**Tracked mobile robot platform**

**Who needs it and why**
- We inspect tunnels, yards and plant sites, and we build and repair our own equipment.
- Our crews need a driven, tracked base that carries instruments over ground where they now carry them by hand.

**What it must do**
- Carry 80 kg on a flat top. Instruments change with each job, so no bolt pattern is fixed. They use M6 screws.
- Drive at 0.5 m/s on the level, on 24 V with 300 W of drive power.
- Climb a 20° ramp 10 m long with full load, and stand on it with the power off.
- Keep both tracks on the ground where the slopes under them differ by 15°.
- Drive for two hours on a charge.
- Sense obstacles on all sides, also in dark and dust.
- Work in rain and mud.

**Limits**
- 850 mm long, 700 mm wide, top no higher than 350 mm.
- 55 kg without payload.
- 80 mm of ground clearance between the tracks.

**What it must fit**
- Our charging docks: infrared beacon, two contacts 66 mm apart and 217 mm above the floor, on a bar up to 135 mm wide.
- Our chargers: three-pole XLR plug.
- A laser scanner at the bow, on M3 screws at 54 x 16 or 30 x 76 mm.
- Instruments that draw 24 V, 3 A; commands by CAN or RS232.

**Upkeep**
- Track tension is reset on site, from outside.
- One complete track side can be exchanged with hand tools.

**Volume and making**
- 60 a year.
- Our workshop mills, turns, saws, bends, welds, prints and assembles. Outside suppliers cast, forge, mould, extrude, cut sheet, make gears and circuit boards, and treat surfaces.

## Design

**What the ground does to the machine**

1. **Loads.** I plan for 45 kg of robot and 80 kg of payload: 125 x 9.81 = 1,226 N.
   - On 20° the slope pulls back with 1,226 x sin 20° = 419 N. With 5% for rolling drag that is 477 N.
   - On rough ground the robot can stand on two diagonal track ends, with 613 N on each.
   - Coming over a crest, it can drop for a moment on to the same end of both tracks, again with 613 N each.

**Keeping both tracks down**

2. **Rocking track modules.** Tracks fixed to the hull lose: with 583 mm between end wheels, 15° of difference lifts one end by 583 x sin 15° = 151 mm. So each module rocks on a pivot 146 mm above the floor.

3. **A balance bar holds the hull level between them.** A differential gear between the pivots would have to pass 613 N x 0.292 m = 179 N m through the middle of the hull, where the battery lies. Instead, a rod from each module runs to a bar across the stern. At 122 mm from the pivot it carries 179 / 0.122 = 1,465 N. The bar swings 6.5° each way, which lets the modules rock 10° in opposite directions.
   - If both rods push the same way, the bar's middle sees 1,465 x 188 mm = 275 N m. At 20 mm diameter that is 350 MPa, so the bar is tempered 42CrMo4, which yields at 750 MPa or more. It tapers towards its ends, where the moment falls.
   - In the diagonal case the bar lands on its stops with 1,465 x 188 / 164 = about 1,700 N each. Steel ferrules, seated 6 mm deep and 21.4 mm wide, spread this to 13 MPa on the casting.

4. **Pivot.** A hollow 42CrMo4 shaft of 25 mm runs on a locating 6005 and a floating 6905, behind a lip seal. Its 15 mm bore takes the motor's leads, so no cable loops outside where it could snag.

**Getting a motor inside the belt loop**

5. **Motor along the belt, with a bevel gear.** Gearhead, motor, brake and encoder are 136 mm long. Set in line with the drive axle, flush with the belt's inner edge, they would stick out 51 mm beyond the 85 mm belt on each side and widen the robot from 603 mm over the belts to 705 mm, over the limit. A motor in the hull needs a chain across the rocking pivot to a wheel 298 mm away. So the motor lies in the belt's plane, sloping 18°, and a bevel pair turns the drive.

6. **Ratio and torque.** 28:1 in the gearhead and 56/16 in the bevel pair make 98:1.
   - Speed: 6,940 / 98 = 71 rpm on a pitch radius of 75.8 mm gives 0.56 m/s.
   - The ramp needs 477 / 2 x 0.0758 = 18 N m a wheel. The motor gives 6 A x 0.03 N m/A x 98 x 0.77 = about 13.5 N m continuously, and 34 N m at 15 A.
   - The brake holds 0.3 x 98 = 29 N m; standing on the ramp asks 16 N m.
   - At 34 N m the bevel teeth carry 34 / 0.0372 = 914 N, so both gears are case-hardened.

7. **Gear case between the wheel halves.** The drive wheel is split, and its hollows surround the case. The middle of each tooth row then lies about 6 mm from the middle of an axle bearing, so the axle hardly bends. The pinion has two bearings of its own and an Oldham coupling behind it, which keep tooth loads off the gearhead.
   - Washers on the hubs' faces would stand out inside the belts, 67 mm above the floor and so 13 mm too low. They lie 4 mm deep in the hubs instead, with countersunk screws flush in them.
   - That leaves room for keys 8 mm long, two in each wheel half. If one half takes all 34 N m, they press on its 6061 with 34 / 0.0085 / (2 x 8 x 2) = 125 MPa.

**Belt, wheels and frame**

8. **A double-sided HTD 14M belt** grips the wheels and the ground. Plain wheel flanges run in a channel in its inner teeth and guide it. End wheels have 34 teeth; road wheels and top roller have 16.

9. **Tension at the top roller.** Its axle slides in a fork, lifted by a screw. Flats keep the axle from turning, so one key from outside slackens and clamps it. The idler stays fixed.

10. **Frame.** Each is milled from 6061 plate: ribs 24 mm thick, wheel seats 20, webs 8.

**A dry hull under an unknown payload**

11. **Cast tub and lid.** A welded box would need twenty floor bosses, a bar shelf and two pivot seats welded in, then machining after it had warped. At 60 a year, sand-cast A356 with 5 mm walls brings them in one piece. Seats, rims, openings and threads are then milled.

12. **Fourteen undrilled pads** stand in one plane at 300 mm. Under each middle is solid metal 17 mm deep, for a blind M6 x 10, so holes tapped there don't let in water.

13. **Openings.** Foam gaskets close lid, rear panel and bow plate; rubber boots close the bar's two passages. Instrument sockets lie in a drained well under the scanner.

14. **Sensing.** Sixteen sealed ultrasonic heads look out all round: four a side, one on each bevel, two ahead and two astern.

**Power and cables**

15. **Battery.** 24 V x 18.2 Ah = 437 Wh, which allows 218 W on average for two hours.

16. **Braking current.** A laden 20° descent returns at most 419 N x 0.56 m/s = 235 W. A diode keeps it out of the battery, and a 300 W resistor on the tub's floor takes it. The stop button cuts the current to the drives' relay, their enable inputs and the brakes, which springs then apply.

17. **Bought parts.** Gearmotors, servo drives, battery, belts, bevel gears, bearings, ball joints, sensors, switches and connectors.

**Making**
- Tub, lid: sand cast, milled, painted.
- Frames, gear cases, clamps, bar bracket: milled 6061.
- Toothed wheel halves: turned and milled 6061.
- Axles, rods, pins, bar, hub: turned steel.
- Rear panel, scanner floor, gaskets: cut from sheet. The battery bridge is also bent.
- Port well: printed PA12, as its hose spout and trough would need a complex mould.
- Boots: moulded EPDM.

**Assembly**
1. Fit braking resistor, bar bracket, bar, ferrules and boots to the tub.
2. Build each module: motor, gear unit, drive wheels, tensioner, rollers. Lay the belt on with the top roller down, set the idler into it, then tension.
3. Fit the pivot cartridges, slide the modules in, tighten the pivot nuts and join the rods to the bar. Level the hull at the rods' lock nuts.
4. Fit rear panel, bow plate, port well, drives, power board, battery and upper boards.
5. Plug in the lid's sensors and screw it down.

To exchange a module, take off the lid, unplug the module's three leads, pull out the bung round them, free one rod joint and undo one pivot nut.

**Check against the brief**
- Payload 80 kg: to be tested. The sums above cover the bar, and its stops if both land together, but not the hub's bearing or the castings.
- Speed: met, 0.56 m/s. Drive: met, 24 V and 2 x 150 W.
- Ramp: torque met, 34 against 18 N m, but above the continuous 13.5. Grip, and motor heat over 10 m, are to be tested. Holding: brake torque met.
- Ground following: met, 20° between the tracks.
- Size: met, 761 x 603 x 300 mm, over charging pins and belts.
- Mass: planned at 45 kg, perhaps 48 when all pieces are summed; to be weighed against 55.
- Clearance: **missed**. The hull has 93 mm, but just inside the belts the two lower rod heads have 27 mm. I set the heads low for the lever that they give the rods. Before release, the lower pins must move up the rods' line until they sit 55 mm higher, with room made in frames and tub. With the bar on its stops, one rod's lever is then 77 mm instead of 122, so rods, bar, hub and stops must be sized for 179 / 0.077 = about 2,300 N on that rod. The model doesn't have this change yet.
- Two hours, rain and mud, obstacle sensing: to be tested.
- Dock contacts: met, at 66 and 217 mm, with 145 mm between the guard ears. Infrared beacon: a receiver sits behind the bow plate's window, but that it reads your beacon isn't shown; I need the beacon's signal data. Charger, scanner, CAN and RS232: met, by a three-pole XLR socket, M3 holes at 54 x 16 and 30 x 76 mm, and the M12 data socket. Instrument supply: current met, 4 A against 3. The voltage is open: it is the battery's, 21 to 29.4 V. Unless you confirm that your instruments take this range, the outlet needs a 24 V converter.
- M6 payload screws: met, at the pads' middles.
- Tension from outside: met. Module exchange with hand tools: to be tested.

Weak spots:
- The rocking stops are metal on metal, and both must land together to share the load. One that lands first can take 2 x 1,465 x 188 / 164 = 3,360 N; ferrules, horns and hub must still be worked out for that.
- The belt bends over a top roller of only 36 mm pitch radius, so its life needs testing. That is 16 teeth, where handbooks ask at least 28 for 14M: the belt's maker must agree to it, or the roller must grow.
- In the crest case the hub's nearer bearing sees 2,930 x 46.5 / 22 = 6.2 kN for a moment, and 3,360 x 46.5 / 22 = 7.1 kN if one stop lands first; both are to be checked against its static rating before release. If it fails, the hub needs larger bearings or a wider span between them.
- A belt change needs the idler out.
- The resistor takes up to 580 W in bursts, above its steady 300 W. Its burst rating has yet to be had from the supplier; if too low, a larger resistor goes in.

design.py (build123d, millimetres) builds the pieces and their assembly, and ends with product, the parts list, where each made piece names the folder of its shop programs. Its other words: bodies: what moves as one, the first standing still; joins: how the copies of a body hold; joints: a tree, each at 0 in the pose drawn; stops: copies that meet at the end of a range; loops: pins that close a linkage; couples: gears, screws, belts and cables; rolls: how it runs on the floor; cables: drawn only; order: each copy with the way it comes from, and how far; show: about six seconds of the product at work; along: threaded on before the wire is fixed; bends: pressed aside as the other moves; carries: the load of its use; yearly: how many are made in a year; spec: the ratings, loads, sizes and flows of such a product; drives: what moves each axis; tools: tool points with their payload. Part 1 of 4:

FILE: design.py
"""A tracked carrier with a cast hull between two rocking track modules.

x runs across, y rearward and z up, from the floor under the module pivots.
Module pieces lie with z across the belt, from its middle; those of the drive have x along the motor, from the drive axle.
"""

import math
from functools import cache

from build123d import *


# Metric fasteners, by thread diameter
PITCH = {3: 0.5, 4: 0.7, 5: 0.8, 6: 1, 10: 1.5}
CLEAR = {3: 3.4, 4: 4.5, 5: 5.5, 6: 6.6}
HEAD = {3: 5.5, 4: 7, 5: 8.5, 6: 10}
SOCKET = {3: 2.5, 4: 3, 5: 4, 6: 5}
SINK = 2.24  # ISO 10642 head, in thread diameters
EDGE = 0.5  # lead-in chamfers
SLIP = 0.02  # off a shaft that is pushed into its bore by hand
PRESS = 0.02  # off a seat that a ring is pressed into, up to a shoulder

# Bearings: bore, outside, width
ROLLER_BEARING = (15, 32, 13)  # 3002-2RS
IDLER_BEARING = (15, 35, 15.9)  # 3202-2RS
AXLE_BEARING = (15, 32, 9)  # 6002-2RS
PINION_BEARING, PINION_CLIP = (12, 28, 8), (1, 11.5)  # 6001-2RS, against a circlip DIN 471: thickness, groove
NEEDLE_BEARING, NEEDLE_X, NEEDLE_LIP_D, NEEDLE_PRESS = (12, 16, 10), 55, 14, 0.03  # HK1210 against a lip
PIVOT_BEARING, FLOATING_BEARING = (25, 47, 12), (25, 42, 9)  # 6005-2RS and 6905-2RS
FLOAT = 0.7  # end room of a bearing that isn't the locating one
BALL_JOINT = (12, 22, 10)  # GE12C
BALL_D, BALL_RING_W = 18, 7
SNAP_RING = (23, 1.75, 1)  # SB 22: groove, width, thickness
CIRCLIP = {32: (1.2, 33.7), 35: (1.5, 37), 47: (1.75, 49.5)}  # DIN 472: bore -> thickness, groove

# Hull plan: an octagon with bevels of 45 degrees
HULL_X, HULL_Y, HULL_BEVEL, RIM_R = 204, 363, 100, 20
WALL = 5
RIM_Z, RIM_T, RIM_W, RIM_LIP = 251, 11, 18, 3
GASKET_T, GASKET_FITTED = 1.5, 1  # closed-cell foam, squeezed by a third until metal meets
LID_WASHER = (5.3, 10, GASKET_FITTED)  # under each screw's head, and between lid and tub
LID_SCREW_IN = 10
LID_SCREWS = [(0, HULL_Y - LID_SCREW_IN)] + [(side * x, y) for side in (1, -1) for x, y in
              ((46, LID_SCREW_IN - HULL_Y), (166, -287), (HULL_X - LID_SCREW_IN, -125), (HULL_X - LID_SCREW_IN, 125), (166, 287))]

# Tub
BELLY_Z, TUB_DRAFT, TUB_R, FACE_DRAFT = 100, 4, 15, 1.2
BOW_KNEE, BOW_SLOPE = (-360, 200), 38
SKID_X, SKID_W, SKID_Z, SKID_Y = 128, 44, 93, (-220, 308)
RECESS_X, RECESS_N = 153, 34  # the rods' recesses: their wall, and their roof over the rod
RECESS_SCREWS = [(x, y) for x, y in LID_SCREWS if y > 0 and RECESS_X < abs(x) < HULL_X - LID_SCREW_IN]
RECESS_TAP = 18  # the two lid screws over the recesses are tapped through the roof, outside the gasket's seal
HORN_X, HORN_L, HORN_W = 163, 64, 29
HORN_ROOM, HORN_T = (57, 22), 12  # its room, and the end wall that takes the rocking stop
HORN_RIB = 120
BOW_PAD = (176, 200)  # width, lower edge
BOW_OPENING = (128, 205, 242)  # width, lower and upper edge
STERN_PAD, STERN_ROOT = (180, 131), (196, 112)  # its face, and where it runs into the wall
PAD_DEPTH = 16
WELL_W, WELL_H, WELL_Z, WELL_Y, WELL_LEDGE, WELL_R = 154, 88, 182, 341, 8, 6
DECK_W, DECK_Y, DECK_T = 124, -222, 10
SHELF_W, SHELF_Y, SHELF_Z = 64, 333.5, 243  # carries the balance bracket
BOSS_Z, BOSS_D = 118, {3: 10, 4: 16, 5: 16}  # floor bosses, by their thread
HEAT_PAD, HEAT_PAD_Z = (218, 60), 116  # leads the braking resistor's heat into the casting
DRAIN_Y, DRAIN_BOSS, DRAIN_Z = -195, 22, 110  # the port well drains through the belly here

# Lid
LID_Z = RIM_Z + GASKET_FITTED
FLANGE_Z, LID_TOP, PAD_Z = 260, 294, 300
LID_DRAFT, LID_R, SCALLOP_R = 6, 5, 8
NOTCH_X, NOTCH_Y, NOTCH_TAB = 49, -231, (38, 18)
PAD_DRAFT, PAD_R = 25, 6
PAD_ROWS, SIDE_PAD_X, REAR_PAD_Y = (-125, 0, 125), 152, 250
CORNER_PADS = [(side * 147, end * 217, 70, 82) for side in (1, -1) for end in (1, -1)]
PADS = CORNER_PADS + [(side * SIDE_PAD_X, y, 42, 42) for side in (1, -1) for y in PAD_ROWS] + [(0, y, 106, 42) for y in (*PAD_ROWS, REAR_PAD_Y)]
LID_RIBS, LID_RIB_H, PAD_T = (-161, -62, 62, 161), 10, 4.5
PAD_BOSS = (12, 17)  # diameter and depth of solid metal under the middle of each pad, for a payload's blind M6 x 10
FEED_RIBS = [((-SIDE_PAD_X, y), (SIDE_PAD_X, y)) for y in PAD_ROWS] + [((0, PAD_ROWS[-1]), (0, REAR_PAD_Y))]  # as thick as the bosses, which the risers feed through them
SONAR_Z, SONAR_BOSS, SONAR_D, SONAR_BEZEL, SONAR_L = 274.5, 37, 22, 27, 20
SONAR_BEVEL_X = 142
# x, y and the heading of each ultrasonic head
SONARS = [(side * x, y, 90 - side * (90 - heading)) for side in (1, -1) for x, y, heading in
          ((79, -HULL_Y, -90), (SONAR_BEVEL_X, SONAR_BEVEL_X + HULL_BEVEL - HULL_X - HULL_Y, -45), *((HULL_X, y, 0) for y in (-197, -62, 62, 197)),
           (SONAR_BEVEL_X, HULL_X + HULL_Y - HULL_BEVEL - SONAR_BEVEL_X, 45), (67, HULL_Y, 90))]

# Scanner floor in the notch
FLOOR_W, FLOOR_L, FLOOR_T, FLOOR_Y, FLOOR_R = 76, 120, 4, -297, 6
FLOOR_SCREWS = [(x, FLOOR_Y + y) for x in (-30, 30) for y in (-45, 45)]
FLOOR_OPENING = (34, 40)
SCANNER_HOLES = [(x, y) for x in (-27, 27) for y in (-8, 8)] + [(x, y) for x in (-15, 15) for y in (-38, 38)]
FLOOR_NOTCH = (24, 16)  # lets the leads out behind the scanner

# Port well under the scanner floor: room for two mated M12 plugs, straight or angled
PORT_WELL, PORT_R, PORT_WALL, PORT_PLAY = (62, 74, 54), 9, 3, 0.3
PORT_TROUGH = (36, 56, 13)  # takes the leads to the floor's notch: width, reach from the floor's middle, depth
PORT_FLANGE, PORT_REBATE = (3.5, 2.5), 3
PORTS, PORT_D, PORT_DROP = {"Data": 14, "Outlet": -14}, 16, 33  # level M12 sockets for commands and for the payload's supply, and how far under the floor
CAP_THREAD = (12, 1, 7)
HOSE, HOSE_BEND, HOSE_CLIP = (8, 12), 30, (0.6, 7)  # bore and outside; thickness and width of an ear clip
BARB_D, BARB_L, BARB_BORE = 9, 18, 5
DRAIN_THREAD, DRAIN_HEX, DRAIN_TAIL = (12, 1.5), (17, 6), 22

# Docking plate on the bow; x across, y up from its middle
DOCK_W, DOCK_H, DOCK_T, DOCK_Z = 158, 44, 5, 224
DOCK_EAR = (75, -5, 5, 21, 23)  # x, y, thickness, height, reach; the ears pass either side of the dock's contact bar, which is 135 wide at most
DOCK_SLOT, DOCK_SLOT_Y = (114, 11), 10.5
WINDOW_LAP, WINDOW_T = 2, 2
DOCK_SEAL = 3  # width of the gasket round the bow's opening
DOCK_SCREWS = [(-72, 10), (72, 10)]
DOCK_PINS, DOCK_PIN_D = [(-33, -7), (33, -7)], 12
DOCK_SWITCHES, DOCK_SWITCH_D = [(-53, -7), (53, -7)], 14

# Rear panel; x to the right as seen from behind, y up from its middle
PANEL_T, PANEL_PLAY = 2, 0.5
PANEL_SEAL, PANEL_EAR, PANEL_STOP, EAR_R = (148, 82, 5), 11, 6, 3.2  # the gasket's rebate; at each screw an ear of the ledge and a metal stop
PANEL_SCREWS = [(x, y) for x in (-29, 29) for y in (-36.5, 36.5)]
STOP_AT, TOGGLE_AT, START_AT, XLR_AT, BUZZER_AT = (-55, -18), (-5, -18), (24, -19), (54, -19), (-52, 10)
FUSES_AT = [(-29, 10), (-7, 10), (-27, -18)]
STOP_D, TOGGLE_D, START_D, XLR_D, BUZZER_D, FUSE_D = 16, 12, 19, 23.7, 16, 12
XLR_SCREWS = [(-9.5, 12), (9.5, -12)]  # Neutrik D flange, round a hole of 24
GAUGE_AT, GAUGE = (27, 7), (25.4, 10.2, 10)
LAMPS_AT = [(47, y) for y in (4, 11, 18)]
GAUGE_SCREWS = [(13, 19), (60, 19), (60, 5)]

# Belts, HTD 14M with teeth on both faces, and their wheels
TRACK_X, BELT_W, BELT_PITCH, BELT_TEETH = 259, 85, 14, 119
BELT_LAND, BELT_TOOTH_H, BELT_TOOTH_R = 1.4, 6, 4.6  # land: each side of the cords
CHANNEL_W = 27  # the inner teeth are cut away here, for the wheels' flanges
BIG_TEETH, SMALL_TEETH = 34, 16
BIG_R, SMALL_R = (teeth * BELT_PITCH / math.tau for teeth in (BIG_TEETH, SMALL_TEETH))
GROOVE_R, TIP_R = 4.9, 1.5
CORD_Z = BELT_LAND + BELT_TOOTH_H
WHEELBASE = 583
DRIVE_AT, IDLER_AT = (-WHEELBASE / 2, CORD_Z + BIG_R), (WHEELBASE / 2, CORD_Z + BIG_R)
ROAD_AT = [(4 + k * 146, CORD_Z + SMALL_R) for k in (-1, 0, 1)]
TOP_AT = (41, 208)
WHEEL_IN, WHEEL_FLANGE, WHEEL_OUT = 11, 13, 42
WHEEL_HOLLOW_D, WHEEL_WEB, WHEEL_DISH, DISH_R = 126, 33, 38, 3
DRIVE_DISH_D, IDLER_DISH_D, DRIVE_HUB_D, IDLER_HUB_D, DRIVE_HUB_IN = 112, 120, 40, 48, 29
DRIVE_NOSE = (26, 27)  # the hub reaches into the gear case's lip: diameter, end
WHEEL_SEAT, WHEEL_SHOULDER = 19, 2.5
WHEEL_PILOT = (20.8, 17.5)  # centres the spacer until the axle is in: diameter, end
AXLE_D, SPACER_D, AXLE_HEAD_T, AXLE_FLATS = 15, 20, 4, 17
IDLER_HEAD_D, IDLER_NECK, IDLER_FLATS = 28, 2, 22
AXLE_WASHER_T, HUB_WASHER = 4.5, (32, 4)
DRIVE_HUB_OUT = WHEEL_OUT - HUB_WASHER[1]  # the washers lie sunk in the drive hubs, so that they don't stand out inside the belts
END_THREAD = 15  # M6 in the ends of axles and pins
DRAW = 0.3  # a shaft ends this short of what its screw clamps
DRIVE_DRAW = 1  # the drive axle's: 0.6 with the thinnest crown shim and 1.5 with the thickest

# Track frame, in y and z of the robot
FRAME_T, FRAME_HUB_T, FRAME_WEB_T = 24, 20, 8
PIVOT_AT, PIN_AT, HEAD_AT = (0, 146), (80, 53), (318, 216)
FRAME_TOP, FRAME_SILL, FRAME_PEAK, FRAME_TAIL = 223, 49, (2, 80), (251, 156)
ROAD_RECESS_R, IDLER_RECESS_R, TOP_RECESS_R, TOP_RECESS_Z, RIB = 42, 83, 39, 200, 6.5
ROAD_BOSS_R, IDLER_BOSS_R, PIN_BOSS_R, PIVOT_BOSS_R = 20, 28, 27, 27
PIVOT_CIRCLE, PIVOT_SCREWS = 39, (0, 60, 120, 240, 300)
PIN_CIRCLE, PIN_SCREWS = 42, (45, 135, 225, 315)
CENTRE_D, FRAME_COUNTERBORE = 17, (10, 6.5)
FORK_Z, JACK_ROOF, JACK_THREAD, JACK_PIN, JACK_SCREW = 193, 143, 15, (6, 30), 45  # the top roller drops 11, which slackens the belt by 5.7
FORK_W, FORK_LEAD, TOP_FLATS = 12, 2, (11.9, 22)  # the fork holds the top axle by two flats: across, long
LEAD_CHANNEL = (12, 17)  # width, depth
POCKET_R = 5.2
FRAME_POCKETS = [[(-173, 162.5), (-5, 213), (-3, 110), (-3, 58), (-144, 58), (-152, 92)], [(4, 138), (57, 138), (57, 60), (4, 60)],
                 [(65, 147), (202, 107), (202, 60), (65, 60)], [(87, 212), (236, 152), (207, 115), (66, 157), (66, 200), (80, 200)]]
FRAME_WINDOWS = [[(-101, 91), (-98, 104), (-29, 124), (-15, 111), (-36, 97), (-47, 75), (-89, 75)],
                 [(9, 117), (25, 126), (25, JACK_ROOF), (57.5, JACK_ROOF), (57.5, 102), (44, 85), (9, 105)],
                 [(74, 139), (148, 119), (148, 106), (128, 102), (104, 85), (88, 94), (74, 96)], [(94, 203), (216, 154), (201, 127), (80, 163), (91, 182)]]
MOTOR_WINDOW, MOTOR_WINDOW_END = 46, -19

# Drive unit; x along the motor from the drive axle
MOTOR_SLOPE = 18
MODULE, CROWN_TEETH, PINION_TEETH, GEAR_FACE, BACKLASH = 1.5, 56, 16, 10, 0.15
GEARHEAD_RATIO = 28
CROWN_FRONT, CROWN_BACK, PINION_BACK, PINION_HUB_D, PINION_PIN_X = -12.5, 17, 52, 20, 47
CROWN_SHIM, HUB_SHIM = (15, 21, 0.5), (15, 21, 1)  # DIN 988; the crown wheel's is picked from 0.1 to 1 to set the backlash
CASE_X, CASE_D, CASE_BACK, CASE_FACE, CASE_BOSS, NECK_R = 3, 114, -19, 19.5, (42, 28), 10
CAVITY_D, CAVITY_FLOOR, CAVITY_X, CAVITY_W, LIP_D = 90, -14, 54, 28, 27.5
COVER_GASKET, COVER_T, COVER_SPIGOT, COVER_CIRCLE = 0.5, 5, 3, 100
FLANGE_X, NOSE_X, FRAME_X, FLANGE_W, FLANGE_T = 89, 101, 114, 86, 46
FLANGE_SCREWS = [(y, z) for y in (-36.5, 36.5) for z in (-16.5, 16.5)]
NOSE_SCREWS, NOSE_LAP, NOSE_BORE = (-32, 32), 3, 25
PINION_SEAT, PINION_RELIEF, PINION_WAY, PINION_TIGHT = 96, 2.5, 16.5, 0.01
COUPLING_D, COUPLING_HEX, COUPLING_END = 30, 127, 140
DISC_X, DISC_T, DISC_PLAY, DISC_NOTCH = 119, 5, 0.2, 7.2  # Oldham coupling: its disc, and the radius at which a notch's round end is centred
LUG_W, LUG_L, LUG_BORE, COUPLING_HUB = 6, 4.8, 16, (24, 17)  # the pinion's hub: outside, and its nose on the inner ring
COUPLING_X = DISC_X + DISC_T + 2 * DISC_PLAY
PINION_SHAFT_X = (33, DISC_X - DISC_PLAY)
COUPLING_KEYS = (111.5, 132)
CLAMP_X, CLAMP_L, CLAMP_W, CLAMP_TOP, CLAMP_GAP = 163, 44, 72, 24, 0.3  # the gap lets the cap squeeze the gearhead
CLAMP_SCREWS = [(x, y) for x in (-14.5, 14.5) for y in (-30, 30)]
BASE_SCREWS = [(0, y) for y in (-30, 30)]  # hold the clamp's base to the web, under the cap
GEARHEAD_D, MOTOR_D, MOTOR_L, BOOT_L = 42, 40, 71, 51
BRAKE, ENCODER_L = (39, 14), 7  # both under the motor's boot
WHEEL_KEY, CROWN_KEY, SHAFT_KEY = (5, 8, 3, 2.3), (5, 28, 3, 2.3), (4, 14, 2.5, 1.8)  # DIN 6885: width, length, depth in the shaft, depth in the hub

# Pivots, in x of the robot
FRAME_IN = TRACK_X - FRAME_T / 2
PIVOT_FLANGE, PIVOT_SPIGOT, PIVOT_BORE, PIVOT_END = (52, 10), (24, 2.5), 15, 155
SEAL = (30, 50, 7)
CARTRIDGE_D, CARTRIDGE_X, CARTRIDGE_FLANGE, CARTRIDGE_CIRCLE = 54, (166, 236), (76, 8), 64
PIVOT_FACE, PIVOT_BOSS, PIVOT_PAD = 196, (84, 179), (92, HULL_X)
INNER_BEARING_X, OUTER_BEARING_X, PIVOT_ORING_X = 168, 213, 189
SEAL_X, CARTRIDGE_RELIEF, CARTRIDGE_LIP, SPACER_COLLAR = 228.5, (43, 179), 39.2, (42.4, 6)
PIVOT_ORING, PIVOT_GLAND = 2, (1.5, 2.8)  # cord; depth and width of its groove
PIVOT_NUT = (38, 10.5)  # GUK M25 x 1.5
PIVOT_LEADS = ((5, -3.8), (3.5, 1.25), (2.5, 5))  # motor, encoder and brake: diameter, and height over the axis
BUNG, BUNG_SLIT = (16, 4), 0.6

# Rods and balance bar
ROD_X, ROD_D, ROD_THREADS, ROD_ADJUST = 188, 14, (13, 21), 8
ROD_L = math.dist(PIN_AT, HEAD_AT)
ROD_SLOPE = math.degrees(math.atan2(HEAD_AT[1] - PIN_AT[1], HEAD_AT[0] - PIN_AT[0]))
HEAD_D, HEAD_T, HEAD_END, HEAD_CONE, HEAD_NECK, HEAD_RECESS, HEAD_LIP = 38, 24, 19, 12, 27, 24, (20, 2.5)
ROD_THREAD_SPANS = [(HEAD_NECK + ROD_ADJUST - ROD_THREADS[1], HEAD_NECK + ROD_ADJUST - 3), (ROD_L - HEAD_NECK + 3, ROD_L - HEAD_NECK + ROD_THREADS[0])]
JOINT_WASHER = (15, 4)
HEAD_CENTRE = (3, 4)  # blind centre hole
BAR_D, BAR_CUFF_D, BAR_NECK_D, BAR_FLAT = 20, 18, 14, (8, 1)
BAR_SWING = 6.5  # each way; the modules then rock 10 degrees
STOP_CONE = (161, 167)  # slopes as far as the bar swings, and so lands in the ferrule along its length
STOP_CONE_D = round(BAR_NECK_D + 2 * (STOP_CONE[1] - STOP_CONE[0]) * math.tan(math.radians(BAR_SWING)), 2)
BAR_TAPER = [(BAR_D, 40), (BAR_CUFF_D, 70), (BAR_CUFF_D, 95), (STOP_CONE_D, STOP_CONE[0]), (BAR_NECK_D, STOP_CONE[1])]  # diameter, and distance from the middle
HUB_D, HUB_BORE, HUB_BELOW, HUB_ABOVE, HUB_SEAT, HUB_BOSS = 28, BAR_D + 0.1, 13, 13, 18, (11, 17)
WHEEL_SPACER = WHEEL_SEAT - FRAME_HUB_T / 2
HUB_TOP = HUB_SEAT + 2 * ROLLER_BEARING[2] + WHEEL_SPACER  # two bearings, with a wheel's spacer between them
BRACKET_W, BRACKET_L, BRACKET_N, BRACKET_FOOT = 58, 44, (15, 57), (345, 7.5)
BRACKET_SCREWS, BRACKET_DOWELS = ([(side * x, 339) for x in row for side in (1, -1)] for row in ((14.5, 24), (5,)))
DOWEL, DOWEL_DEPTH = (5, 16), 9
BOOT_T, BOOT_FITTED, BOOT_CUFF, BOOT_GRIP = 1.3, 1, (75, 85), 0.4  # the horns' boots, in x of the robot
FERRULE_WALL, FERRULE_T, FERRULE_LAP, FERRULE_W = 1.25, 1.3, 2.5, 17
FERRULE_SEAT, FERRULE_PLAY = 6, 0.1
BOOT_BEAD = (8.5, 2, 0.5)  # lies in a groove of the ferrule: its start under the horn's face, width, depth
FERRULE_SCREW, FERRULE_DIMPLE = (3, 5), (3.5, 1)  # a set screw under the horn holds the ferrule in
FERRULE_SLOT = round(2 * STOP_CONE[1] * math.sin(math.radians(BAR_SWING)) + BAR_NECK_D * math.cos(math.radians(BAR_SWING)), 2)
SLOT_L, SLOT_W = (size + 2 * (FERRULE_WALL + BOOT_FITTED) for size in (FERRULE_SLOT, FERRULE_W))
TIE = (3.6, 1.1)

# Equipment inside the hull
BATTERY, BATTERY_PLAY, BATTERY_PAD, PAD_FITTED = (140, 136, 72), 0.3, 4, 3
BRIDGE_T, BRIDGE_R, BRIDGE_FOOT, BRIDGE_TAB = 2, 2, 20, (60, 24)
BRIDGE_Z = BELLY_Z + WALL + BATTERY[2] + 2 * PAD_FITTED
BRIDGE_SCREWS = [(x, y) for x in (-84, 84) for y in (-50, 50)]
SERVO, SERVO_AT, SERVO_HOLES = (72, 104, 26), [(62, -152), (-62, -152)], [(x, y) for x in (-26, 26) for y in (-46, 46)]
SERVO_TERMINAL, SERVO_TERMINAL_Y, PLUG_DEPTH = (56, 13, 9), 30, 6
MOTOR_PLUG, ENCODER_PLUG = (10.2, 5.2, 9), (8, 10, 16)  # XT30 and M8: each passes through the pivot's bore
RESISTOR, RESISTOR_AT, RESISTOR_HOLES = (215, 60, 30), (0, 274), [(-98.5, 0), (98.5, 0)]
RESISTOR_BODY, RESISTOR_FOOT = 175, 2
BOARD_T, STANDOFF, BOARD_INSET = 1.6, 8, 4
POWER_BOARD, POWER_AT, MAIN_FUSE_AT = (180, 130), (0, 165), (48, -7)
POWER_PROPS = [(0, -28), (5, 44), (-62, -5), (70, 13)]  # near the plugs
MOTION_BOARD, MOTION_AT = (120, 68), (0, -32)
USER_BOARD, USER_AT = (100, 58), (0, 37)
SONAR_BOARD, SONAR_AT, SONAR_POST_Z = (130, 100), (0, -62), 276
GAUGE_BOARD, GAUGE_BOARD_AT = (58, 28), (37, 12)

FOOT = (Align.CENTER, Align.CENTER, Align.MIN)
TOP = (Align.CENTER, Align.CENTER, Align.MAX)


def tan(degrees):
    return math.tan(math.radians(degrees))


def polar(radius, degrees, about=(0, 0)):
    return about[0] + radius * math.cos(math.radians(degrees)), about[1] + radius * math.sin(math.radians(degrees))


def along_motor(x, y):
    """A point of the drive unit, in y and z of the robot."""
    return polar(y, MOTOR_SLOPE + 90, polar(x, MOTOR_SLOPE, DRIVE_AT))


def along_rod(u, n):
    """The point u along the rod from its upper head and n above it, in y and z of the robot."""
    return polar(n, ROD_SLOPE + 90, polar(u, ROD_SLOPE, HEAD_AT))


def board_holes(size, at=(0, 0)):
    return [(at[0] + i * (size[0] / 2 - BOARD_INSET), at[1] + j * (size[1] / 2 - BOARD_INSET)) for i in (-1, 1) for j in (-1, 1)]


def power_holes(at=(0, 0)):
    return board_holes(POWER_BOARD, at) + [(at[0] + x, at[1] + y) for x, y in POWER_PROPS]


def turned(profile):
    """The half section of a turned piece, from (radius, z) corners."""
    with BuildSketch(Plane.XZ) as half:
        with BuildLine():
            Polyline(*profile, close=True)
        make_face()
    return half.sketch


def rounded(corners, radius):
    with BuildSketch() as shape:
        with BuildLine():
            FilletPolyline(*corners, radius=radius, close=True)
        make_face()
    return shape.sketch


def corners_of(sketch):
    """The sharp corners of a sketch."""
    def kinked(vertex):
        a, b = (edge.tangent_at(0 if (edge @ 0 - Vector(vertex)).length < 1e-4 else 1) for edge in sketch.edges()
                if min((edge @ end - Vector(vertex)).length for end in (0, 1)) < 1e-4)
        return abs(a.dot(b)) < 0.999
    return [vertex for vertex in sketch.vertices() if kinked(vertex)]


@cache
def tapped(d, depth):
    """A blind tapped hole down from z = 0, with the drill's run-on and point."""
    core, bottom = (d - PITCH[d]) / 2, -depth - 3 * PITCH[d]
    with BuildPart() as hole:
        revolve(turned([(0, 0), (d / 2, 0), (d / 2, -depth), (core, -depth), (core, bottom), (0, bottom - core * tan(20))]), Axis.Z)
    return hole.part


BOW = Plane((0, -HULL_Y, DOCK_Z), (1, 0, 0), (0, -1, 0))
DECK = Plane((0, FLOOR_Y, RIM_Z - FLOOR_T))
PORT_FACE = Plane((0, FLOOR_Y + PORT_WELL[1] / 2 - PORT_WALL, DECK.origin.Z - PORT_DROP), (1, 0, 0), (0, -1, 0))  # the well's rear wall, from inside
SPOUT = Plane((0, FLOOR_Y + PORT_WELL[1] / 2, DECK.origin.Z - PORT_WELL[2] + PORT_WALL + BARB_BORE / 2), (1, 0, 0), (0, 1, 0))
WELL = Plane((0, WELL_Y, WELL_Z), (-1, 0, 0), (0, 1, 0))
BAR = Plane((0, *HEAD_AT), (1, 0, 0), (0, *polar(1, ROD_SLOPE + 90)))  # x along the bar, y along the rods, z the axis of its swing


def flank(side, x, at=(0, 0), angle=0):
    """The plane across the robot at x on that side, about a point in y and z, facing outward."""
    return Plane((side * x, *at), (0, *polar(1, angle)), (side, 0, 0))


def horn_plane(side):
    """A horn's face; y is the axis of the bar's swing."""
    return flank(side, HORN_X, HEAD_AT, ROD_SLOPE + 90 - 90 * side)


def ferrule_screw_plane(side):
    """On a horn's underside, facing out."""
    horn = horn_plane(side)
    return Plane(horn.from_local_coords((0, -HORN_W / 2, -FERRULE_SEAT / 2)), horn.x_dir, -horn.y_dir)


# ---------------------------------------------------------------- hull

def octagon(inset=0):
    x, y, bevel = HULL_X - inset, HULL_Y - inset, HULL_BEVEL - inset * (2 - math.sqrt(2))
    return [(x - bevel, -y), (x, bevel - y), (x, y - bevel), (x - bevel, y), (bevel - x, y), (-x, y - bevel), (-x, bevel - y), (bevel - x, -y)]


def rim_plan(inset=0):
    return rounded(octagon(inset), max(RIM_R - inset, 8))


@cache
def tub_body(inset):
    """The tub's skin up to the rim, or with an inset the room inside it."""
    under = RIM_Z - RIM_T
    floor, back = BELLY_Z + TUB_R, RIM_LIP + TUB_R
    bow = Plane((0, *polar(TUB_R, 90 - BOW_SLOPE, BOW_KNEE)), (1, 0, 0), (0, *polar(1, 90 - BOW_SLOPE)))
    with BuildPart() as heart:
        with BuildSketch(Plane.XY.offset(floor)):
            Polygon(*octagon(back + (under - floor) * tan(TUB_DRAFT)), align=None)
        extrude(amount=RIM_Z + TUB_R - floor, taper=-TUB_DRAFT)
        split(bisect_by=bow)
    with BuildPart() as skid:
        with Locations((SKID_X, sum(SKID_Y) / 2, SKID_Z + inset)):
            Box(SKID_W - 2 * inset, SKID_Y[1] - SKID_Y[0] - 2 * inset, 40, align=FOOT)
        fillet(skid.edges(), 14 - inset)
    with BuildPart() as recess:
        with BuildSketch(Plane.YZ.offset(RECESS_X - inset)):
            roof = [along_rod(u, RECESS_N + inset) for u in (-330, 90)]
            Polygon(roof[0], (roof[1][0], roof[0][1]), roof[1], align=None)
        extrude(amount=80)
        fillet(recess.edges().group_by(Axis.X)[0].sort_by(SortBy.LENGTH)[-1], 8 + inset)
    with BuildPart() as body:
        add(offset(heart.part, TUB_R - inset, kind=Kind.ARC, mode=Mode.PRIVATE))
        add([skid.part, mirror(skid.part, Plane.YZ, mode=Mode.PRIVATE)])
        add([recess.part, mirror(recess.part, Plane.YZ, mode=Mode.PRIVATE)], mode=Mode.SUBTRACT)
        split(bisect_by=Plane.XY.offset(under), keep=Keep.BOTTOM)
    return body.part


def pad_plan(width, low, radius):
    """A pad that hangs from the rim, seen from outside."""
    under = RIM_Z - RIM_T
    with BuildSketch() as plan:
        with Locations((0, (under + low) / 2)):
            Trapezoid(width, under - low, 90 - FACE_DRAFT, rotation=180)
        fillet(plan.vertices().group_by(Axis.Y)[0], radius)
    return plan.sketch


@cache
def tub_outside(stock=0):
    """All that the mould forms from outside; stock stands on the faces that are milled."""
    under = RIM_Z - RIM_T
    with BuildPart() as tub:
        add(tub_body(0))
        extrude(Plane.XY.offset(under) * rim_plan(-stock), RIM_T + stock, taper=FACE_DRAFT if stock else 0)
        loft([Plane.XZ.offset(-HULL_Y) * pad_plan(*STERN_PAD, 4), Plane.XZ.offset(PAD_DEPTH - HULL_Y) * pad_plan(*STERN_ROOT, 16)], ruled=True)
        for (width, low), end in ((BOW_PAD, -1), (STERN_PAD, 1)):
            with BuildPart() as pad:
                extrude(Plane.XZ.offset(-end * (HULL_Y - 14)) * pad_plan(width, low, 4), -end * (14 + stock))
                if stock:
                    split(bisect_by=Plane((0, end * (HULL_Y + stock), under), z_dir=(0, -end, tan(FACE_DRAFT))))
        for side in (1, -1):
            with BuildPart() as horn:
                with BuildSketch(flank(side, RECESS_X - 60, HEAD_AT, ROD_SLOPE)):
                    SlotOverall(HORN_L, HORN_W)
                extrude(amount=HORN_X + stock - RECESS_X + 60)
                split(bisect_by=Plane.XY.offset(under), keep=Keep.BOTTOM)
            with Locations(Plane((side * (RECESS_X - 3), *along_rod(-HORN_L / 3, 0)), z_dir=(-side * 0.02, *polar(-1, ROD_SLOPE)))):
                Cone(12, 4, HORN_RIB, align=FOOT)  # rib from the horn along the rod
            with BuildPart() as pad:
                extrude(Plane.YZ.offset(side * PIVOT_BOSS[1]) * pad_plan(PIVOT_PAD[0], PIVOT_AT[1] - PIVOT_BOSS[0] / 2 - 1, 18), side * (PIVOT_PAD[1] - PIVOT_BOSS[1]))
                split(bisect_by=Plane((side * PIVOT_PAD[1], 0, under), z_dir=(-side, 0, tan(FACE_DRAFT))))
    return tub.part


def floor_bosses():
    """Place and thread of each boss on the tub's floor."""
    return ([(at, 5) for at in BRIDGE_SCREWS] + [((x + u, y + v), 4) for x, y in SERVO_AT for u, v in SERVO_HOLES]
            + [(at, 3) for at in power_holes(POWER_AT)])


@cache
def tub_room(stock=0):
    """The room inside the tub, which the core forms."""
    under = RIM_Z - RIM_T
    with BuildPart() as room:
        add(tub_body(WALL))
        extrude(Plane.XY.offset(under) * rim_plan(RIM_W), RIM_T + stock + 1)
        for side in (1, -1):
            with BuildSketch(flank(side, RECESS_X - 70, HEAD_AT, ROD_SLOPE)):
                SlotOverall(*HORN_ROOM)
            extrude(amount=HORN_X - HORN_T - RECESS_X + 70)
            with BuildSketch(flank(side, PIVOT_BOSS[1], PIVOT_AT)):
                Circle(PIVOT_BOSS[0] / 2)
                with Locations((0, side * 55)):
                    Rectangle(44, 110)  # carries the boss up to the rim
            extrude(amount=25, mode=Mode.SUBTRACT)
        with Locations(*[(x, y, under - 11) for x, y in LID_SCREWS]):
            Cylinder(9, 30, align=FOOT, mode=Mode.SUBTRACT)
        with BuildSketch(Plane.XY.offset(RIM_Z - DECK_T)):
            with Locations((0, (DECK_Y - HULL_Y - 20) / 2)):
                RectangleRounded(DECK_W, DECK_Y + HULL_Y + 20, 12)
        extrude(amount=30, mode=Mode.SUBTRACT)
        with Locations(*[(x, y, RIM_Z - 19) for x, y in FLOOR_SCREWS]):
            Cylinder(7, 12, align=FOOT, mode=Mode.SUBTRACT)
        with BuildSketch(BOW.offset(-17)):
            with Locations(*DOCK_SCREWS):
                SlotOverall(30, 16, rotation=90)
        extrude(amount=17, mode=Mode.SUBTRACT)
        with BuildSketch(WELL.offset(-WALL)):
            RectangleRounded(WELL_W + 2 * WALL + 2, WELL_H + 2 * WALL + 2, WELL_R + WALL)
        extrude(amount=30, mode=Mode.SUBTRACT)
        with BuildSketch(Plane.XY.offset(WELL_Z + WELL_H / 2 + 1)):
            with Locations((0, SHELF_Y + 20)):
                RectangleRounded(SHELF_W, 40, 5)
        extrude(amount=SHELF_Z + stock - WELL_Z - WELL_H / 2 - 1, mode=Mode.SUBTRACT)
        for size, d in BOSS_D.items():
            with Locations(*[(x, y, BELLY_Z + 1) for (x, y), tap in floor_bosses() if tap == size]):
                Cone(d / 2 + 1, d / 2 - 1, BOSS_Z + stock - BELLY_Z - 1, align=FOOT, mode=Mode.SUBTRACT)
        with Locations((0, DRAIN_Y, BELLY_Z + 1)):
            Cone(DRAIN_BOSS / 2, DRAIN_BOSS / 2 - 1, DRAIN_Z + stock - BELLY_Z - 1, align=FOOT, mode=Mode.SUBTRACT)
        with BuildSketch(Plane.XY.offset(HEAT_PAD_Z + stock)):
            with Locations(RESISTOR_AT):
                RectangleRounded(*HEAT_PAD, 6)
        extrude(amount=BELLY_Z + 1 - HEAT_PAD_Z - stock, mode=Mode.SUBTRACT)
    return room.part


def eared(width, high, radius, ear):
    """A rounded rectangle that goes round inside the panel's screws."""
    with BuildSketch() as plan:
        RectangleRounded(width, high, radius)
        with Locations(*[(x, y + math.copysign(10, y)) for x, y in PANEL_SCREWS]):
            SlotCenterToCenter(20, ear, rotation=90, mode=Mode.SUBTRACT)
        fillet(corners_of(plan.sketch_local), EAR_R)
    return plan.sketch


def panel_opening(more=0):
    return eared(WELL_W - 2 * (WELL_LEDGE - more), WELL_H - 2 * (WELL_LEDGE - more), WELL_R, PANEL_EAR - 2 * more)


def panel_seal(play=0):
    width, high, radius = PANEL_SEAL
    return eared(width - 2 * play, high - 2 * play, radius, PANEL_STOP + 2 * play)


def bow_opening(more=0):
    width, low, high = BOW_OPENING
    with BuildSketch() as plan:
        with Locations((0, (low + high) / 2 - DOCK_Z)):
            RectangleRounded(width + 2 * more, high - low + 2 * more, 4.5 + max(more, 0))
    return plan.sketch


def port_plan(more=0):
    """The outside of the port well with its trough, about the middle of the scanner floor."""
    (width, length, _), (narrow, reach, _) = PORT_WELL, PORT_TROUGH
    with BuildSketch() as plan:
        RectangleRounded(width + 2 * more, length + 2 * more, PORT_R + more)
        RectangleRounded(narrow + 2 * more, reach + more, PORT_R + more, align=(Align.CENTER, Align.MIN))
    return plan.sketch


def tub_openings(stock=0):
    """The panel's well, the bow's opening, the pivot bores and the ferrules' seats."""
    with BuildPart() as openings:
        with BuildSketch(WELL.offset(stock)):
            RectangleRounded(WELL_W - 2 * stock, WELL_H - 2 * stock, WELL_R)
        extrude(amount=40)
        extrude(WELL.offset(-WALL - 1) * panel_opening(-stock), 20)
        extrude(BOW.offset(-14) * bow_opening(-stock), 30)
        for side in (1, -1):
            with Locations(flank(side, PIVOT_BOSS[1] - 1, PIVOT_AT)):
                Cylinder(CARTRIDGE_D / 2 - 1.5 * stock, 40, align=FOOT)
            with BuildSketch(horn_plane(side).offset(stock)):
                SlotOverall(SLOT_L - 1.5 * stock, SLOT_W - 1.5 * stock)
            extrude(amount=-HORN_T - stock - 1)
    return openings.part


def cartridge_screws():
    return [polar(CARTRIDGE_CIRCLE / 2, angle) for angle in range(0, 360, 60)]


def resistor_screws():
    return [(RESISTOR_AT[0] + x, RESISTOR_AT[1] + y) for x, y in RESISTOR_HOLES]


def make_tub():
    with BuildPart() as milled:
        with BuildSketch(Plane.XY.offset(RIM_Z - FLOOR_T)):  # rebate for the scanner floor
            with Locations((0, FLOOR_Y)):
                RectangleRounded(FLOOR_W + 0.4, FLOOR_L + 0.4, FLOOR_R)
        extrude(amount=FLOOR_T)
        extrude(DECK * port_plan(PORT_PLAY), FLOOR_T - DECK_T)  # opening and rebate for the port well
        extrude(DECK * port_plan(PORT_FLANGE[0] + PORT_PLAY), -PORT_REBATE)
        with Locations((0, DRAIN_Y, DRAIN_Z)):
            Cylinder(DRAIN_THREAD[0] / 2, DRAIN_Z - BELLY_Z, align=TOP)
        extrude(WELL * panel_seal(), -GASKET_FITTED)  # rebates for the two gaskets
        extrude(BOW * bow_opening(DOCK_SEAL), -GASKET_FITTED)
        with BuildSketch(Plane.XY.offset(SHELF_Z)):  # seat of the balance bracket
            with Locations((0, BRACKET_FOOT[0] + 0.5 - 15)):
                RectangleRounded(SHELF_W + 12, 30, 6)
        extrude(amount=RIM_Z - SHELF_Z)
        with Locations(*[(x, y, SHELF_Z) for x, y in BRACKET_DOWELS]):
            Cylinder((DOWEL[0] - PRESS) / 2, DOWEL_DEPTH, align=TOP)
            Cylinder((DOWEL[0] - 0.3) / 2, DOWEL_DEPTH + 0.6, align=TOP)
        with Locations(*[flank(side, PIVOT_FACE, PIVOT_AT) for side in (1, -1)]):
            Cylinder(CARTRIDGE_FLANGE[0] / 2 + 1, 10, align=FOOT)
            Cone(CARTRIDGE_D / 2, CARTRIDGE_D / 2 + 1, 1, align=TOP)
        with Locations(*[ferrule_screw_plane(side) for side in (1, -1)]):
            Cylinder(FERRULE_SCREW[0] / 2, HORN_W / 2, align=TOP)
        with Locations(*[WELL * Pos(at) for at in PANEL_SCREWS]):
            Cylinder(1.5, WALL, align=TOP)
    threads = [*[(5, RECESS_TAP if at in RECESS_SCREWS else 12, [Pos(*at, RIM_Z)]) for at in LID_SCREWS],
               (4, 8, [Pos(x, y, RIM_Z - FLOOR_T) for x, y in FLOOR_SCREWS]),
               (5, 10, [Pos(x, y, SHELF_Z) for x, y in BRACKET_SCREWS]), (4, 10, [BOW * Pos(at) for at in DOCK_SCREWS]),
               (5, 10, [flank(side, PIVOT_FACE, PIVOT_AT) * Pos(at) for side in (1, -1) for at in cartridge_screws()]),
               (5, 9, [Pos(x, y, HEAT_PAD_Z) for x, y in resistor_screws()]), *[(d, 2 * d + 1, [Pos(x, y, BOSS_Z)]) for (x, y), d in floor_bosses()]]
    with BuildPart() as tub:
        add(tub_outside())
        add([tub_room(), tub_openings(), milled.part], mode=Mode.SUBTRACT)
        add([place * tapped(d, depth) for d, depth, spots in threads for place in spots], mode=Mode.SUBTRACT)
    return tub.part


def lid_plan(inset):
    """The foot of the lid's wall, with the notch and a scallop round each screw."""
    with BuildSketch() as plan:
        add(rim_plan(RIM_LIP + inset))
        with Locations((0, NOTCH_Y - 100)):
            RectangleRounded(2 * (NOTCH_X + inset), 200 + 2 * inset, 10 + inset, mode=Mode.SUBTRACT)
        with Locations(*LID_SCREWS):
            Circle(SCALLOP_R + inset, mode=Mode.SUBTRACT)
        fillet(corners_of(plan.sketch_local), 9.5 - inset / 2)
    return plan.sketch


def flange_plan(stock=0):
    with BuildSketch() as plan:
        add(rim_plan(-stock))
        with Locations((0, NOTCH_Y - RIM_LIP - stock - 100)):
            Rectangle(2 * (NOTCH_TAB[0] - stock), 200 - 20, mode=Mode.SUBTRACT)
        front, rear = NOTCH_TAB[1] - HULL_Y + stock, NOTCH_Y - RIM_LIP - stock
        with Locations((0, (front + rear) / 2)):
            RectangleRounded(2 * (NOTCH_X - RIM_LIP - stock), rear - front, 6.5, mode=Mode.SUBTRACT)
    return plan.sketch


def sonar_plane(x, y, heading):
    return Plane((x, y, SONAR_Z), (*polar(1, heading + 90), 0), (*polar(1, heading), 0))


@cache
def lid_room(stock=0):
    """The room under the lid, with its ribs, the pads' bosses and the posts of the ranging board."""
    ceiling = LID_TOP - WALL
    with BuildPart() as bosses:
        for a, b in FEED_RIBS:
            with BuildSketch(Plane.XY.offset(PAD_Z - PAD_BOSS[1])):
                SlotCenterPoint((Vector(a) + Vector(b)) / 2, b, PAD_BOSS[0])
            extrude(amount=PAD_BOSS[1] - 2, taper=-2)
        with BuildSketch(Plane.XY.offset(PAD_Z - PAD_BOSS[1])):
            with Locations(*[(x, y) for x, y, _, _ in CORNER_PADS]):
                Circle(PAD_BOSS[0] / 2)
        extrude(amount=PAD_BOSS[1] - 2, taper=-2)
    with BuildPart() as room:
        extrude(Plane.XY.offset(LID_Z - 3) * lid_plan(WALL), ceiling - LID_Z + 3, taper=LID_DRAFT - 1)
        fillet(room.edges().group_by(Axis.Z)[-1], 3)
        with BuildSketch(Plane.XY.offset(ceiling - 1)):
            for x, y, width, length in PADS:
                with Locations((x, y)):
                    RectangleRounded(width - 2, length - 2, 8)
        extrude(amount=PAD_Z - PAD_T - ceiling + 1, taper=PAD_DRAFT)
        with BuildSketch(*[Plane.YZ.shift_origin((0, y, ceiling)) for y in LID_RIBS]) as rib:
            half = [(7, 1), (7, 0), (2.5, 0), (2, -LID_RIB_H)]
            Polygon(*reversed(half), *[(-u, v) for u, v in half], align=None)
            fillet([v for v in rib.vertices() if abs(v.X) < 3 and v.Y > -1], 3)
        extrude(amount=HULL_X - 28, both=True, mode=Mode.SUBTRACT)
        with Locations(*[(x, y, SONAR_POST_Z - stock) for x, y in board_holes(SONAR_BOARD, SONAR_AT)]):
            Cone(4, 5.5, LID_TOP - SONAR_POST_Z + stock - 2, align=FOOT, mode=Mode.SUBTRACT)
        add(bosses.part, mode=Mode.SUBTRACT)
    return room.part


@cache
def lid_outside(stock=0):
    with BuildPart() as lid:
        extrude(Plane.XY.offset(FLANGE_Z) * lid_plan(0), LID_TOP - FLANGE_Z, taper=LID_DRAFT)
        fillet(lid.edges().group_by(Axis.Z)[-1], LID_R)
        extrude(Plane.XY.offset(FLANGE_Z) * flange_plan(stock), FLANGE_Z - LID_Z + stock, dir=(0, 0, -1), taper=2 if stock else 0)
        with BuildSketch(Plane.XY.offset(LID_TOP - 3)):
            grow = (PAD_Z - LID_TOP + 3) * tan(PAD_DRAFT)
            for x, y, width, length in PADS:
                with Locations((x, y)):
                    RectangleRounded(width + 2 * grow, length + 2 * grow, PAD_R + grow)
        extrude(amount=PAD_Z + 0.8 * stock - LID_TOP + 3, taper=PAD_DRAFT)
        with BuildSketch(*[sonar_plane(*head).offset(stock) for head in SONARS]):
            Circle(SONAR_BOSS / 2)
            foot = FLANGE_Z - 1 - SONAR_Z
            Polygon((-SONAR_BOSS / 2, 0), (-SONAR_BOSS / 2 - 0.5, foot), (SONAR_BOSS / 2 + 0.5, foot), (SONAR_BOSS / 2, 0), align=None)
        extrude(amount=-13 - stock)
    return lid.part

def make_lid():
    with BuildPart() as holes:
        with Locations(*[sonar_plane(*head) for head in SONARS]):
            Cylinder(SONAR_D / 2, 18, align=TOP)
        with Locations(*[(x, y, FLANGE_Z) for x, y in LID_SCREWS]):
            Cylinder(CLEAR[5] / 2, 12, align=TOP)
        with Locations(*[Location((x, y, SONAR_POST_Z), (180, 0, 0)) for x, y in board_holes(SONAR_BOARD, SONAR_AT)]):
            add(tapped(3, 8))
    with BuildPart() as lid:
        add(lid_outside())
        extrude(Plane.XY.offset(LID_Z - 1) * rim_plan(), PAD_Z - LID_Z + 2, mode=Mode.INTERSECT)
        add([lid_room(), holes.part], mode=Mode.SUBTRACT)
    return lid.part


def make_rim_gasket():
    with BuildPart() as gasket:
        with BuildSketch():
            add(rim_plan(0.5))
            with BuildSketch(mode=Mode.SUBTRACT):
                add(rim_plan(RIM_W - 2))
                with Locations((0, (DECK_Y - HULL_Y - 20) / 2)):
                    RectangleRounded(DECK_W - 4, DECK_Y + HULL_Y + 18, 12, mode=Mode.SUBTRACT)
                with Locations(*LID_SCREWS):
                    Circle(8.5, mode=Mode.SUBTRACT)
            with Locations((0, NOTCH_Y - RIM_LIP - 100)):
                Rectangle(2 * NOTCH_TAB[0] + 1, 200, mode=Mode.SUBTRACT)
            with Locations((0, (NOTCH_TAB[1] - HULL_Y + NOTCH_Y - RIM_LIP) / 2)):
                RectangleRounded(2 * (NOTCH_X - RIM_LIP) + 1, NOTCH_Y - RIM_LIP + HULL_Y - NOTCH_TAB[1] + 1, 6.5, mode=Mode.SUBTRACT)
            with Locations(*LID_SCREWS):
                Circle(LID_WASHER[1] / 2 + 0.1, mode=Mode.SUBTRACT)
        extrude(amount=GASKET_T)
    return gasket.part


def make_panel_gasket():
    with BuildPart() as gasket:
        with BuildSketch():
            add(panel_seal(0.2))
            add(panel_opening(), mode=Mode.SUBTRACT)
        extrude(amount=GASKET_T)
    return gasket.part


def make_dock_gasket():
    with BuildPart() as gasket:
        with BuildSketch():
            add(bow_opening(DOCK_SEAL - 0.1))
            add(bow_opening(-0.1), mode=Mode.SUBTRACT)
        extrude(amount=GASKET_T)
    return gasket.part


def make_scanner_floor():
    with BuildPart() as floor:
        with BuildSketch():
            RectangleRounded(FLOOR_W, FLOOR_L, FLOOR_R)
            RectangleRounded(*FLOOR_OPENING, 5, mode=Mode.SUBTRACT)
            with Locations((0, FLOOR_L / 2)):
                RectangleRounded(FLOOR_NOTCH[0], 2 * FLOOR_NOTCH[1], 5, mode=Mode.SUBTRACT)
            with Locations(*SCANNER_HOLES):
                Circle(1.5, mode=Mode.SUBTRACT)  # M3, for a laser scanner
        extrude(amount=FLOOR_T)
        with Locations(*[(x, y - FLOOR_Y, FLOOR_T) for x, y in FLOOR_SCREWS]):
            CounterSinkHole(CLEAR[4] / 2, 4 * SINK / 2, counter_sink_angle=90)
    return floor.part


def barbs(length, count):
    """The outline of a tail for the hose: a plain neck, then the barbs."""
    r, neck = HOSE[0] / 2, length / 5
    pitch = (length - neck) / count
    return [(r, 0), (r, neck), *[corner for k in range(count) for corner in ((BARB_D / 2, neck + k * pitch), (r - 0.1, neck + (k + 1) * pitch))]]


def make_port_well():
    """Hangs in the deck, bedded in sealant under the scanner floor. Its sockets lie level, 18 above its floor, which drains by the spout."""
    (width, length, deep), (lap, thick), top = PORT_WELL, PORT_FLANGE, DECK.offset(PORT_FLANGE[1] - PORT_REBATE)
    with BuildPart() as well:
        extrude(top * port_plan(lap), -thick)
        for inset, mode in ((0, Mode.ADD), (PORT_WALL, Mode.SUBTRACT)):
            extrude(top * port_plan(-inset), inset - PORT_TROUGH[2], mode=mode)
            with BuildSketch(DECK.offset(inset - deep)):
                RectangleRounded(width - 2 * inset, length - 2 * inset, PORT_R - inset)
            extrude(amount=deep - inset - PORT_REBATE, mode=mode)
        revolve(SPOUT * turned([(0, 0), *barbs(BARB_L, 3), (0, BARB_L)]), Axis(SPOUT.origin, SPOUT.z_dir))
        with Locations(SPOUT.offset(-PORT_WALL)):
            Cylinder(BARB_BORE / 2, BARB_L + PORT_WALL, align=FOOT, mode=Mode.SUBTRACT)
        with Locations(*[PORT_FACE * Pos(x, 0) for x in PORTS.values()]):
            Cylinder(PORT_D / 2 + 0.15, PORT_WALL, align=TOP, mode=Mode.SUBTRACT)
    return well.part


def window_plan(play=0):
    with BuildSketch() as plan:
        RectangleRounded(DOCK_SLOT[0] + 2 * (WINDOW_LAP + play), DOCK_SLOT[1] + 2 * (WINDOW_LAP + play), 3.5)
    return plan.sketch


def make_dock_plate():
    x, y, thick, high, reach = DOCK_EAR
    with BuildPart() as plate:
        with BuildSketch():
            RectangleRounded(DOCK_W, DOCK_H, 3)
            with Locations((0, DOCK_SLOT_Y)):
                RectangleRounded(*DOCK_SLOT, 2.5, mode=Mode.SUBTRACT)
            for places, d in ((DOCK_SCREWS, CLEAR[4]), (DOCK_PINS, DOCK_PIN_D), (DOCK_SWITCHES, DOCK_SWITCH_D)):
                with Locations(*places):
                    Circle(d / 2, mode=Mode.SUBTRACT)
        extrude(amount=DOCK_T)
        with BuildSketch(Plane.XY.offset(DOCK_T)):
            with Locations((-x, y), (x, y)):
                RectangleRounded(thick, high, 1)
        extrude(amount=reach - DOCK_T)
        extrude(Pos(0, DOCK_SLOT_Y) * window_plan(0.2), WINDOW_T + 1, mode=Mode.SUBTRACT)
    return plate.part


def make_dock_window():
    with BuildPart() as window:
        extrude(window_plan(), WINDOW_T)
    return window.part


def make_rear_panel():
    with BuildPart() as panel:
        with BuildSketch():
            RectangleRounded(WELL_W - 2 * PANEL_PLAY, WELL_H - 2 * PANEL_PLAY, WELL_R - PANEL_PLAY)
            xlr = [(XLR_AT[0] + x, XLR_AT[1] + y) for x, y in XLR_SCREWS]
            for places, d in (([STOP_AT], STOP_D), ([TOGGLE_AT], TOGGLE_D), ([START_AT], START_D), ([XLR_AT], XLR_D), ([BUZZER_AT], BUZZER_D),
                              (FUSES_AT, FUSE_D), (LAMPS_AT + PANEL_SCREWS + GAUGE_SCREWS + xlr, 3)):
                with Locations(*places):
                    Circle(d / 2 + 0.15, mode=Mode.SUBTRACT)
            with Locations(GAUGE_AT):
                Rectangle(GAUGE[0] + 0.6, GAUGE[1] + 0.6, mode=Mode.SUBTRACT)
        extrude(amount=PANEL_T)
    return panel.part


def make_battery_bridge():
    """A hat over the battery, with a tab down at each end; z = 0 is the underside of its top."""
    half, drop = BATTERY[0] / 2 + BATTERY_PLAY, BRIDGE_Z - BOSS_Z
    length = BATTERY[1] + 2 * BATTERY_PLAY - 2 * BRIDGE_R
    with BuildPart() as bridge:
        for plane, width, path in ((Plane.XZ, length, [(half + BRIDGE_T / 2 + BRIDGE_FOOT, BRIDGE_T / 2 - drop), (half + BRIDGE_T / 2, BRIDGE_T / 2 - drop), (half + BRIDGE_T / 2, BRIDGE_T / 2)]),
                                   (Plane.YZ, BRIDGE_TAB[0], [(length / 2 + BRIDGE_R + BRIDGE_T / 2, -BRIDGE_TAB[1]), (length / 2 + BRIDGE_R + BRIDGE_T / 2, BRIDGE_T / 2)])):
            with BuildSketch(plane):
                with BuildLine() as middle:
                    FilletPolyline(*path, *[(-u, v) for u, v in reversed(path)], radius=BRIDGE_R + BRIDGE_T / 2)
                trace(middle.line, BRIDGE_T)
            extrude(amount=width / 2, both=True)
        with Locations(*[(x, y, -drop) for x, y in BRIDGE_SCREWS]):
            Cylinder(CLEAR[5] / 2, BRIDGE_T, align=FOOT, mode=Mode.SUBTRACT)
        with Locations(*board_holes(MOTION_BOARD, MOTION_AT), *board_holes(USER_BOARD, USER_AT)):
            Cylinder(2.1, BRIDGE_T, align=FOOT, mode=Mode.SUBTRACT)
    return bridge.part


def make_battery_pad():
    with BuildPart() as pad:
        with BuildSketch():
            RectangleRounded(BATTERY[0] - 12, BATTERY[1] - 12, 6)
        extrude(amount=BATTERY_PAD)
    return pad.part


def bare_board(size, holes):
    with BuildPart() as board:
        with BuildSketch():
            Rectangle(*size)
            with Locations(*holes):
                Circle(1.6, mode=Mode.SUBTRACT)
        extrude(amount=BOARD_T)
    return board.part


def make_power_board():
    with BuildPart() as board:
        add(bare_board(POWER_BOARD, power_holes()))
        with Locations(MAIN_FUSE_AT):
            Hole(1.2)  # for the peg of the fuse's holder
    return board.part


def make_motion_board():
    return bare_board(MOTION_BOARD, board_holes(MOTION_BOARD))


def make_sonar_board():
    return bare_board(SONAR_BOARD, board_holes(SONAR_BOARD))


def gauge_board_holes():
    return [(x - GAUGE_BOARD_AT[0], y - GAUGE_BOARD_AT[1]) for x, y in GAUGE_SCREWS]


def make_gauge_board():
    return bare_board(GAUGE_BOARD, gauge_board_holes())


# ---------------------------------------------------------------- track modules

BELT_WHEELS = [(IDLER_AT, BIG_R), (TOP_AT, SMALL_R), (DRIVE_AT, BIG_R)]


def belt_wraps():
    """For each wheel that the belt wraps: centre, pitch radius, and the angles at which the belt arrives and leaves."""
    def leaves(a, b):
        (p, r), (q, s) = a, b
        return math.degrees(math.atan2(q[1] - p[1], q[0] - p[0]) - math.acos((r - s) / math.dist(p, q))) % 360
    angles = [-90, leaves(*BELT_WHEELS[:2]), leaves(*BELT_WHEELS[1:]), 270]
    return [(at, r, angles[k], angles[k + 1]) for k, (at, r) in enumerate(BELT_WHEELS)]


def belt_teeth():
    """Point on the cords and outward direction of each tooth, from under the drive wheel rearward."""
    legs, last = [], (DRIVE_AT[0], CORD_Z)
    for at, r, start, end in belt_wraps():
        legs += [(math.dist(last, polar(r, start, at)), last, 0, start), (r * math.radians(end - start), at, r, start)]
        last = polar(r, end, at)
    pitch = sum(leg[0] for leg in legs) / BELT_TEETH
    run, teeth = BIG_R * math.radians((MOTOR_SLOPE + 90) % (360 / BIG_TEETH)), []
    for length, at, r, angle in legs:
        while run < length:
            turn = angle + (math.degrees(run / r) if r else 0)
            teeth.append((polar(r, turn, at) if r else polar(run, angle + 90, at), turn))
            run += pitch
        run -= length
    return teeth


def groove_angle(at, r):
    """The direction from a wheel's centre to the belt tooth that lies deepest in it."""
    point, out = min(belt_teeth(), key=lambda tooth: math.dist(tooth[0], at))
    ahead = math.dist(point, at) * math.sin(math.atan2(point[1] - at[1], point[0] - at[0]) - math.radians(out))
    return out + math.degrees(ahead / r)


def belt_plan(outward):
    with BuildSketch() as plan:
        with BuildLine():
            wraps = belt_wraps()
            for (at, r, start, end), (after, s, _, _) in zip(wraps, wraps[1:] + wraps[:1]):
                CenterArc(at, r + outward, start, end - start)
                Line(polar(r + outward, end, at), polar(s + outward, end, after))
        make_face()
    return plan.sketch


def make_belt():
    rise, teeth = CORD_Z - BELT_TOOTH_R, belt_teeth()
    with BuildSketch() as rows:
        with Locations(*[polar(-rise, out, point) for point, out in teeth]):
            Circle(BELT_TOOTH_R)
        add(belt_plan(0), mode=Mode.INTERSECT)
    with BuildPart() as belt:
        with BuildSketch():
            add(belt_plan(BELT_LAND))
            with Locations(*[polar(rise, out, point) for point, out in teeth]):
                Circle(BELT_TOOTH_R)
            add(belt_plan(-BELT_LAND), mode=Mode.SUBTRACT)
        extrude(amount=BELT_W / 2, both=True)
        row = (BELT_W - CHANNEL_W) / 2
        extrude([face for z in (CHANNEL_W / 2, -BELT_W / 2) for face in (Pos(0, 0, z) * rows.sketch).faces()], row, dir=(0, 0, 1))
    return belt.part


def wheel_radius(teeth):
    return round(teeth * BELT_PITCH / math.tau - BELT_LAND, 2)


@cache
def toothed(teeth):
    """A flanged half wheel for an HTD 14M belt, before it is bored."""
    outside = wheel_radius(teeth)
    with BuildPart() as wheel:
        with BuildSketch(Plane.XY.offset(WHEEL_FLANGE)) as rim:
            Circle(outside)
            with PolarLocations(outside - BELT_TOOTH_H + BELT_TOOTH_R, teeth):
                Circle(GROOVE_R, mode=Mode.SUBTRACT)
            fillet(corners_of(rim.sketch_local), TIP_R)
        extrude(amount=WHEEL_OUT - WHEEL_FLANGE)
        with Locations((0, 0, WHEEL_IN)):
            Cylinder(outside, WHEEL_FLANGE - WHEEL_IN, align=FOOT)
    return wheel.part


def bearing_bore(bearing, mouth):
    """Pilot, shoulder, seat, circlip groove and lead-in of a wheel's bore."""
    _, d, width = bearing
    clip, groove = CIRCLIP[d]
    r, top, pilot, step = (d - PRESS) / 2, WHEEL_SEAT + width, WHEEL_PILOT[0] / 2, WHEEL_PILOT[1]
    return [(0, 0), (pilot, 0), (pilot, step), (r - WHEEL_SHOULDER, step), (r - WHEEL_SHOULDER, WHEEL_SEAT), (r, WHEEL_SEAT), (r, top), (groove / 2, top),
            (groove / 2, top + clip + 0.1), (r, top + clip + 0.1), (r, mouth - EDGE), (r + EDGE, mouth), (0, mouth)]


def hollow(hub_d, hub_in):
    """The hollow on the inner face of a large wheel."""
    return [(0, WHEEL_IN), (WHEEL_HOLLOW_D / 2, WHEEL_IN), (WHEEL_HOLLOW_D / 2, WHEEL_WEB), (hub_d / 2, WHEEL_WEB), (hub_d / 2, hub_in), (0, hub_in)]


def dish(outer_d, hub_d=0):
    """The dish on the outer face of a large wheel, with round corners."""
    with BuildSketch(Plane.XZ) as half:
        with BuildLine():
            Polyline((hub_d / 2, WHEEL_OUT + 1), (hub_d / 2, WHEEL_DISH), (outer_d / 2, WHEEL_DISH), (outer_d / 2, WHEEL_OUT + 1), close=True)
        make_face()
        fillet([v for v in half.vertices().group_by(Axis.Y)[0] if v.X > 0], DISH_R)
    return half.sketch


def hub_keyway(d, key, count=1):
    with BuildSketch() as bore:
        Circle(d / 2)
        with PolarLocations(0, count):
            Rectangle(d / 2 + key[3], key[0], align=(Align.MIN, Align.CENTER))
    return bore.sketch


def make_roller():
    with BuildPart() as roller:
        add(toothed(SMALL_TEETH))
        revolve(turned(bearing_bore(ROLLER_BEARING, WHEEL_OUT)), Axis.Z, mode=Mode.SUBTRACT)
    return roller.part


def make_idler():
    with BuildPart() as idler:
        add(toothed(BIG_TEETH))
        for cut in (dish(IDLER_DISH_D), turned(hollow(IDLER_HUB_D, WHEEL_SEAT - 4)), turned(bearing_bore(IDLER_BEARING, WHEEL_DISH))):
            revolve(cut, Axis.Z, mode=Mode.SUBTRACT)
    return idler.part
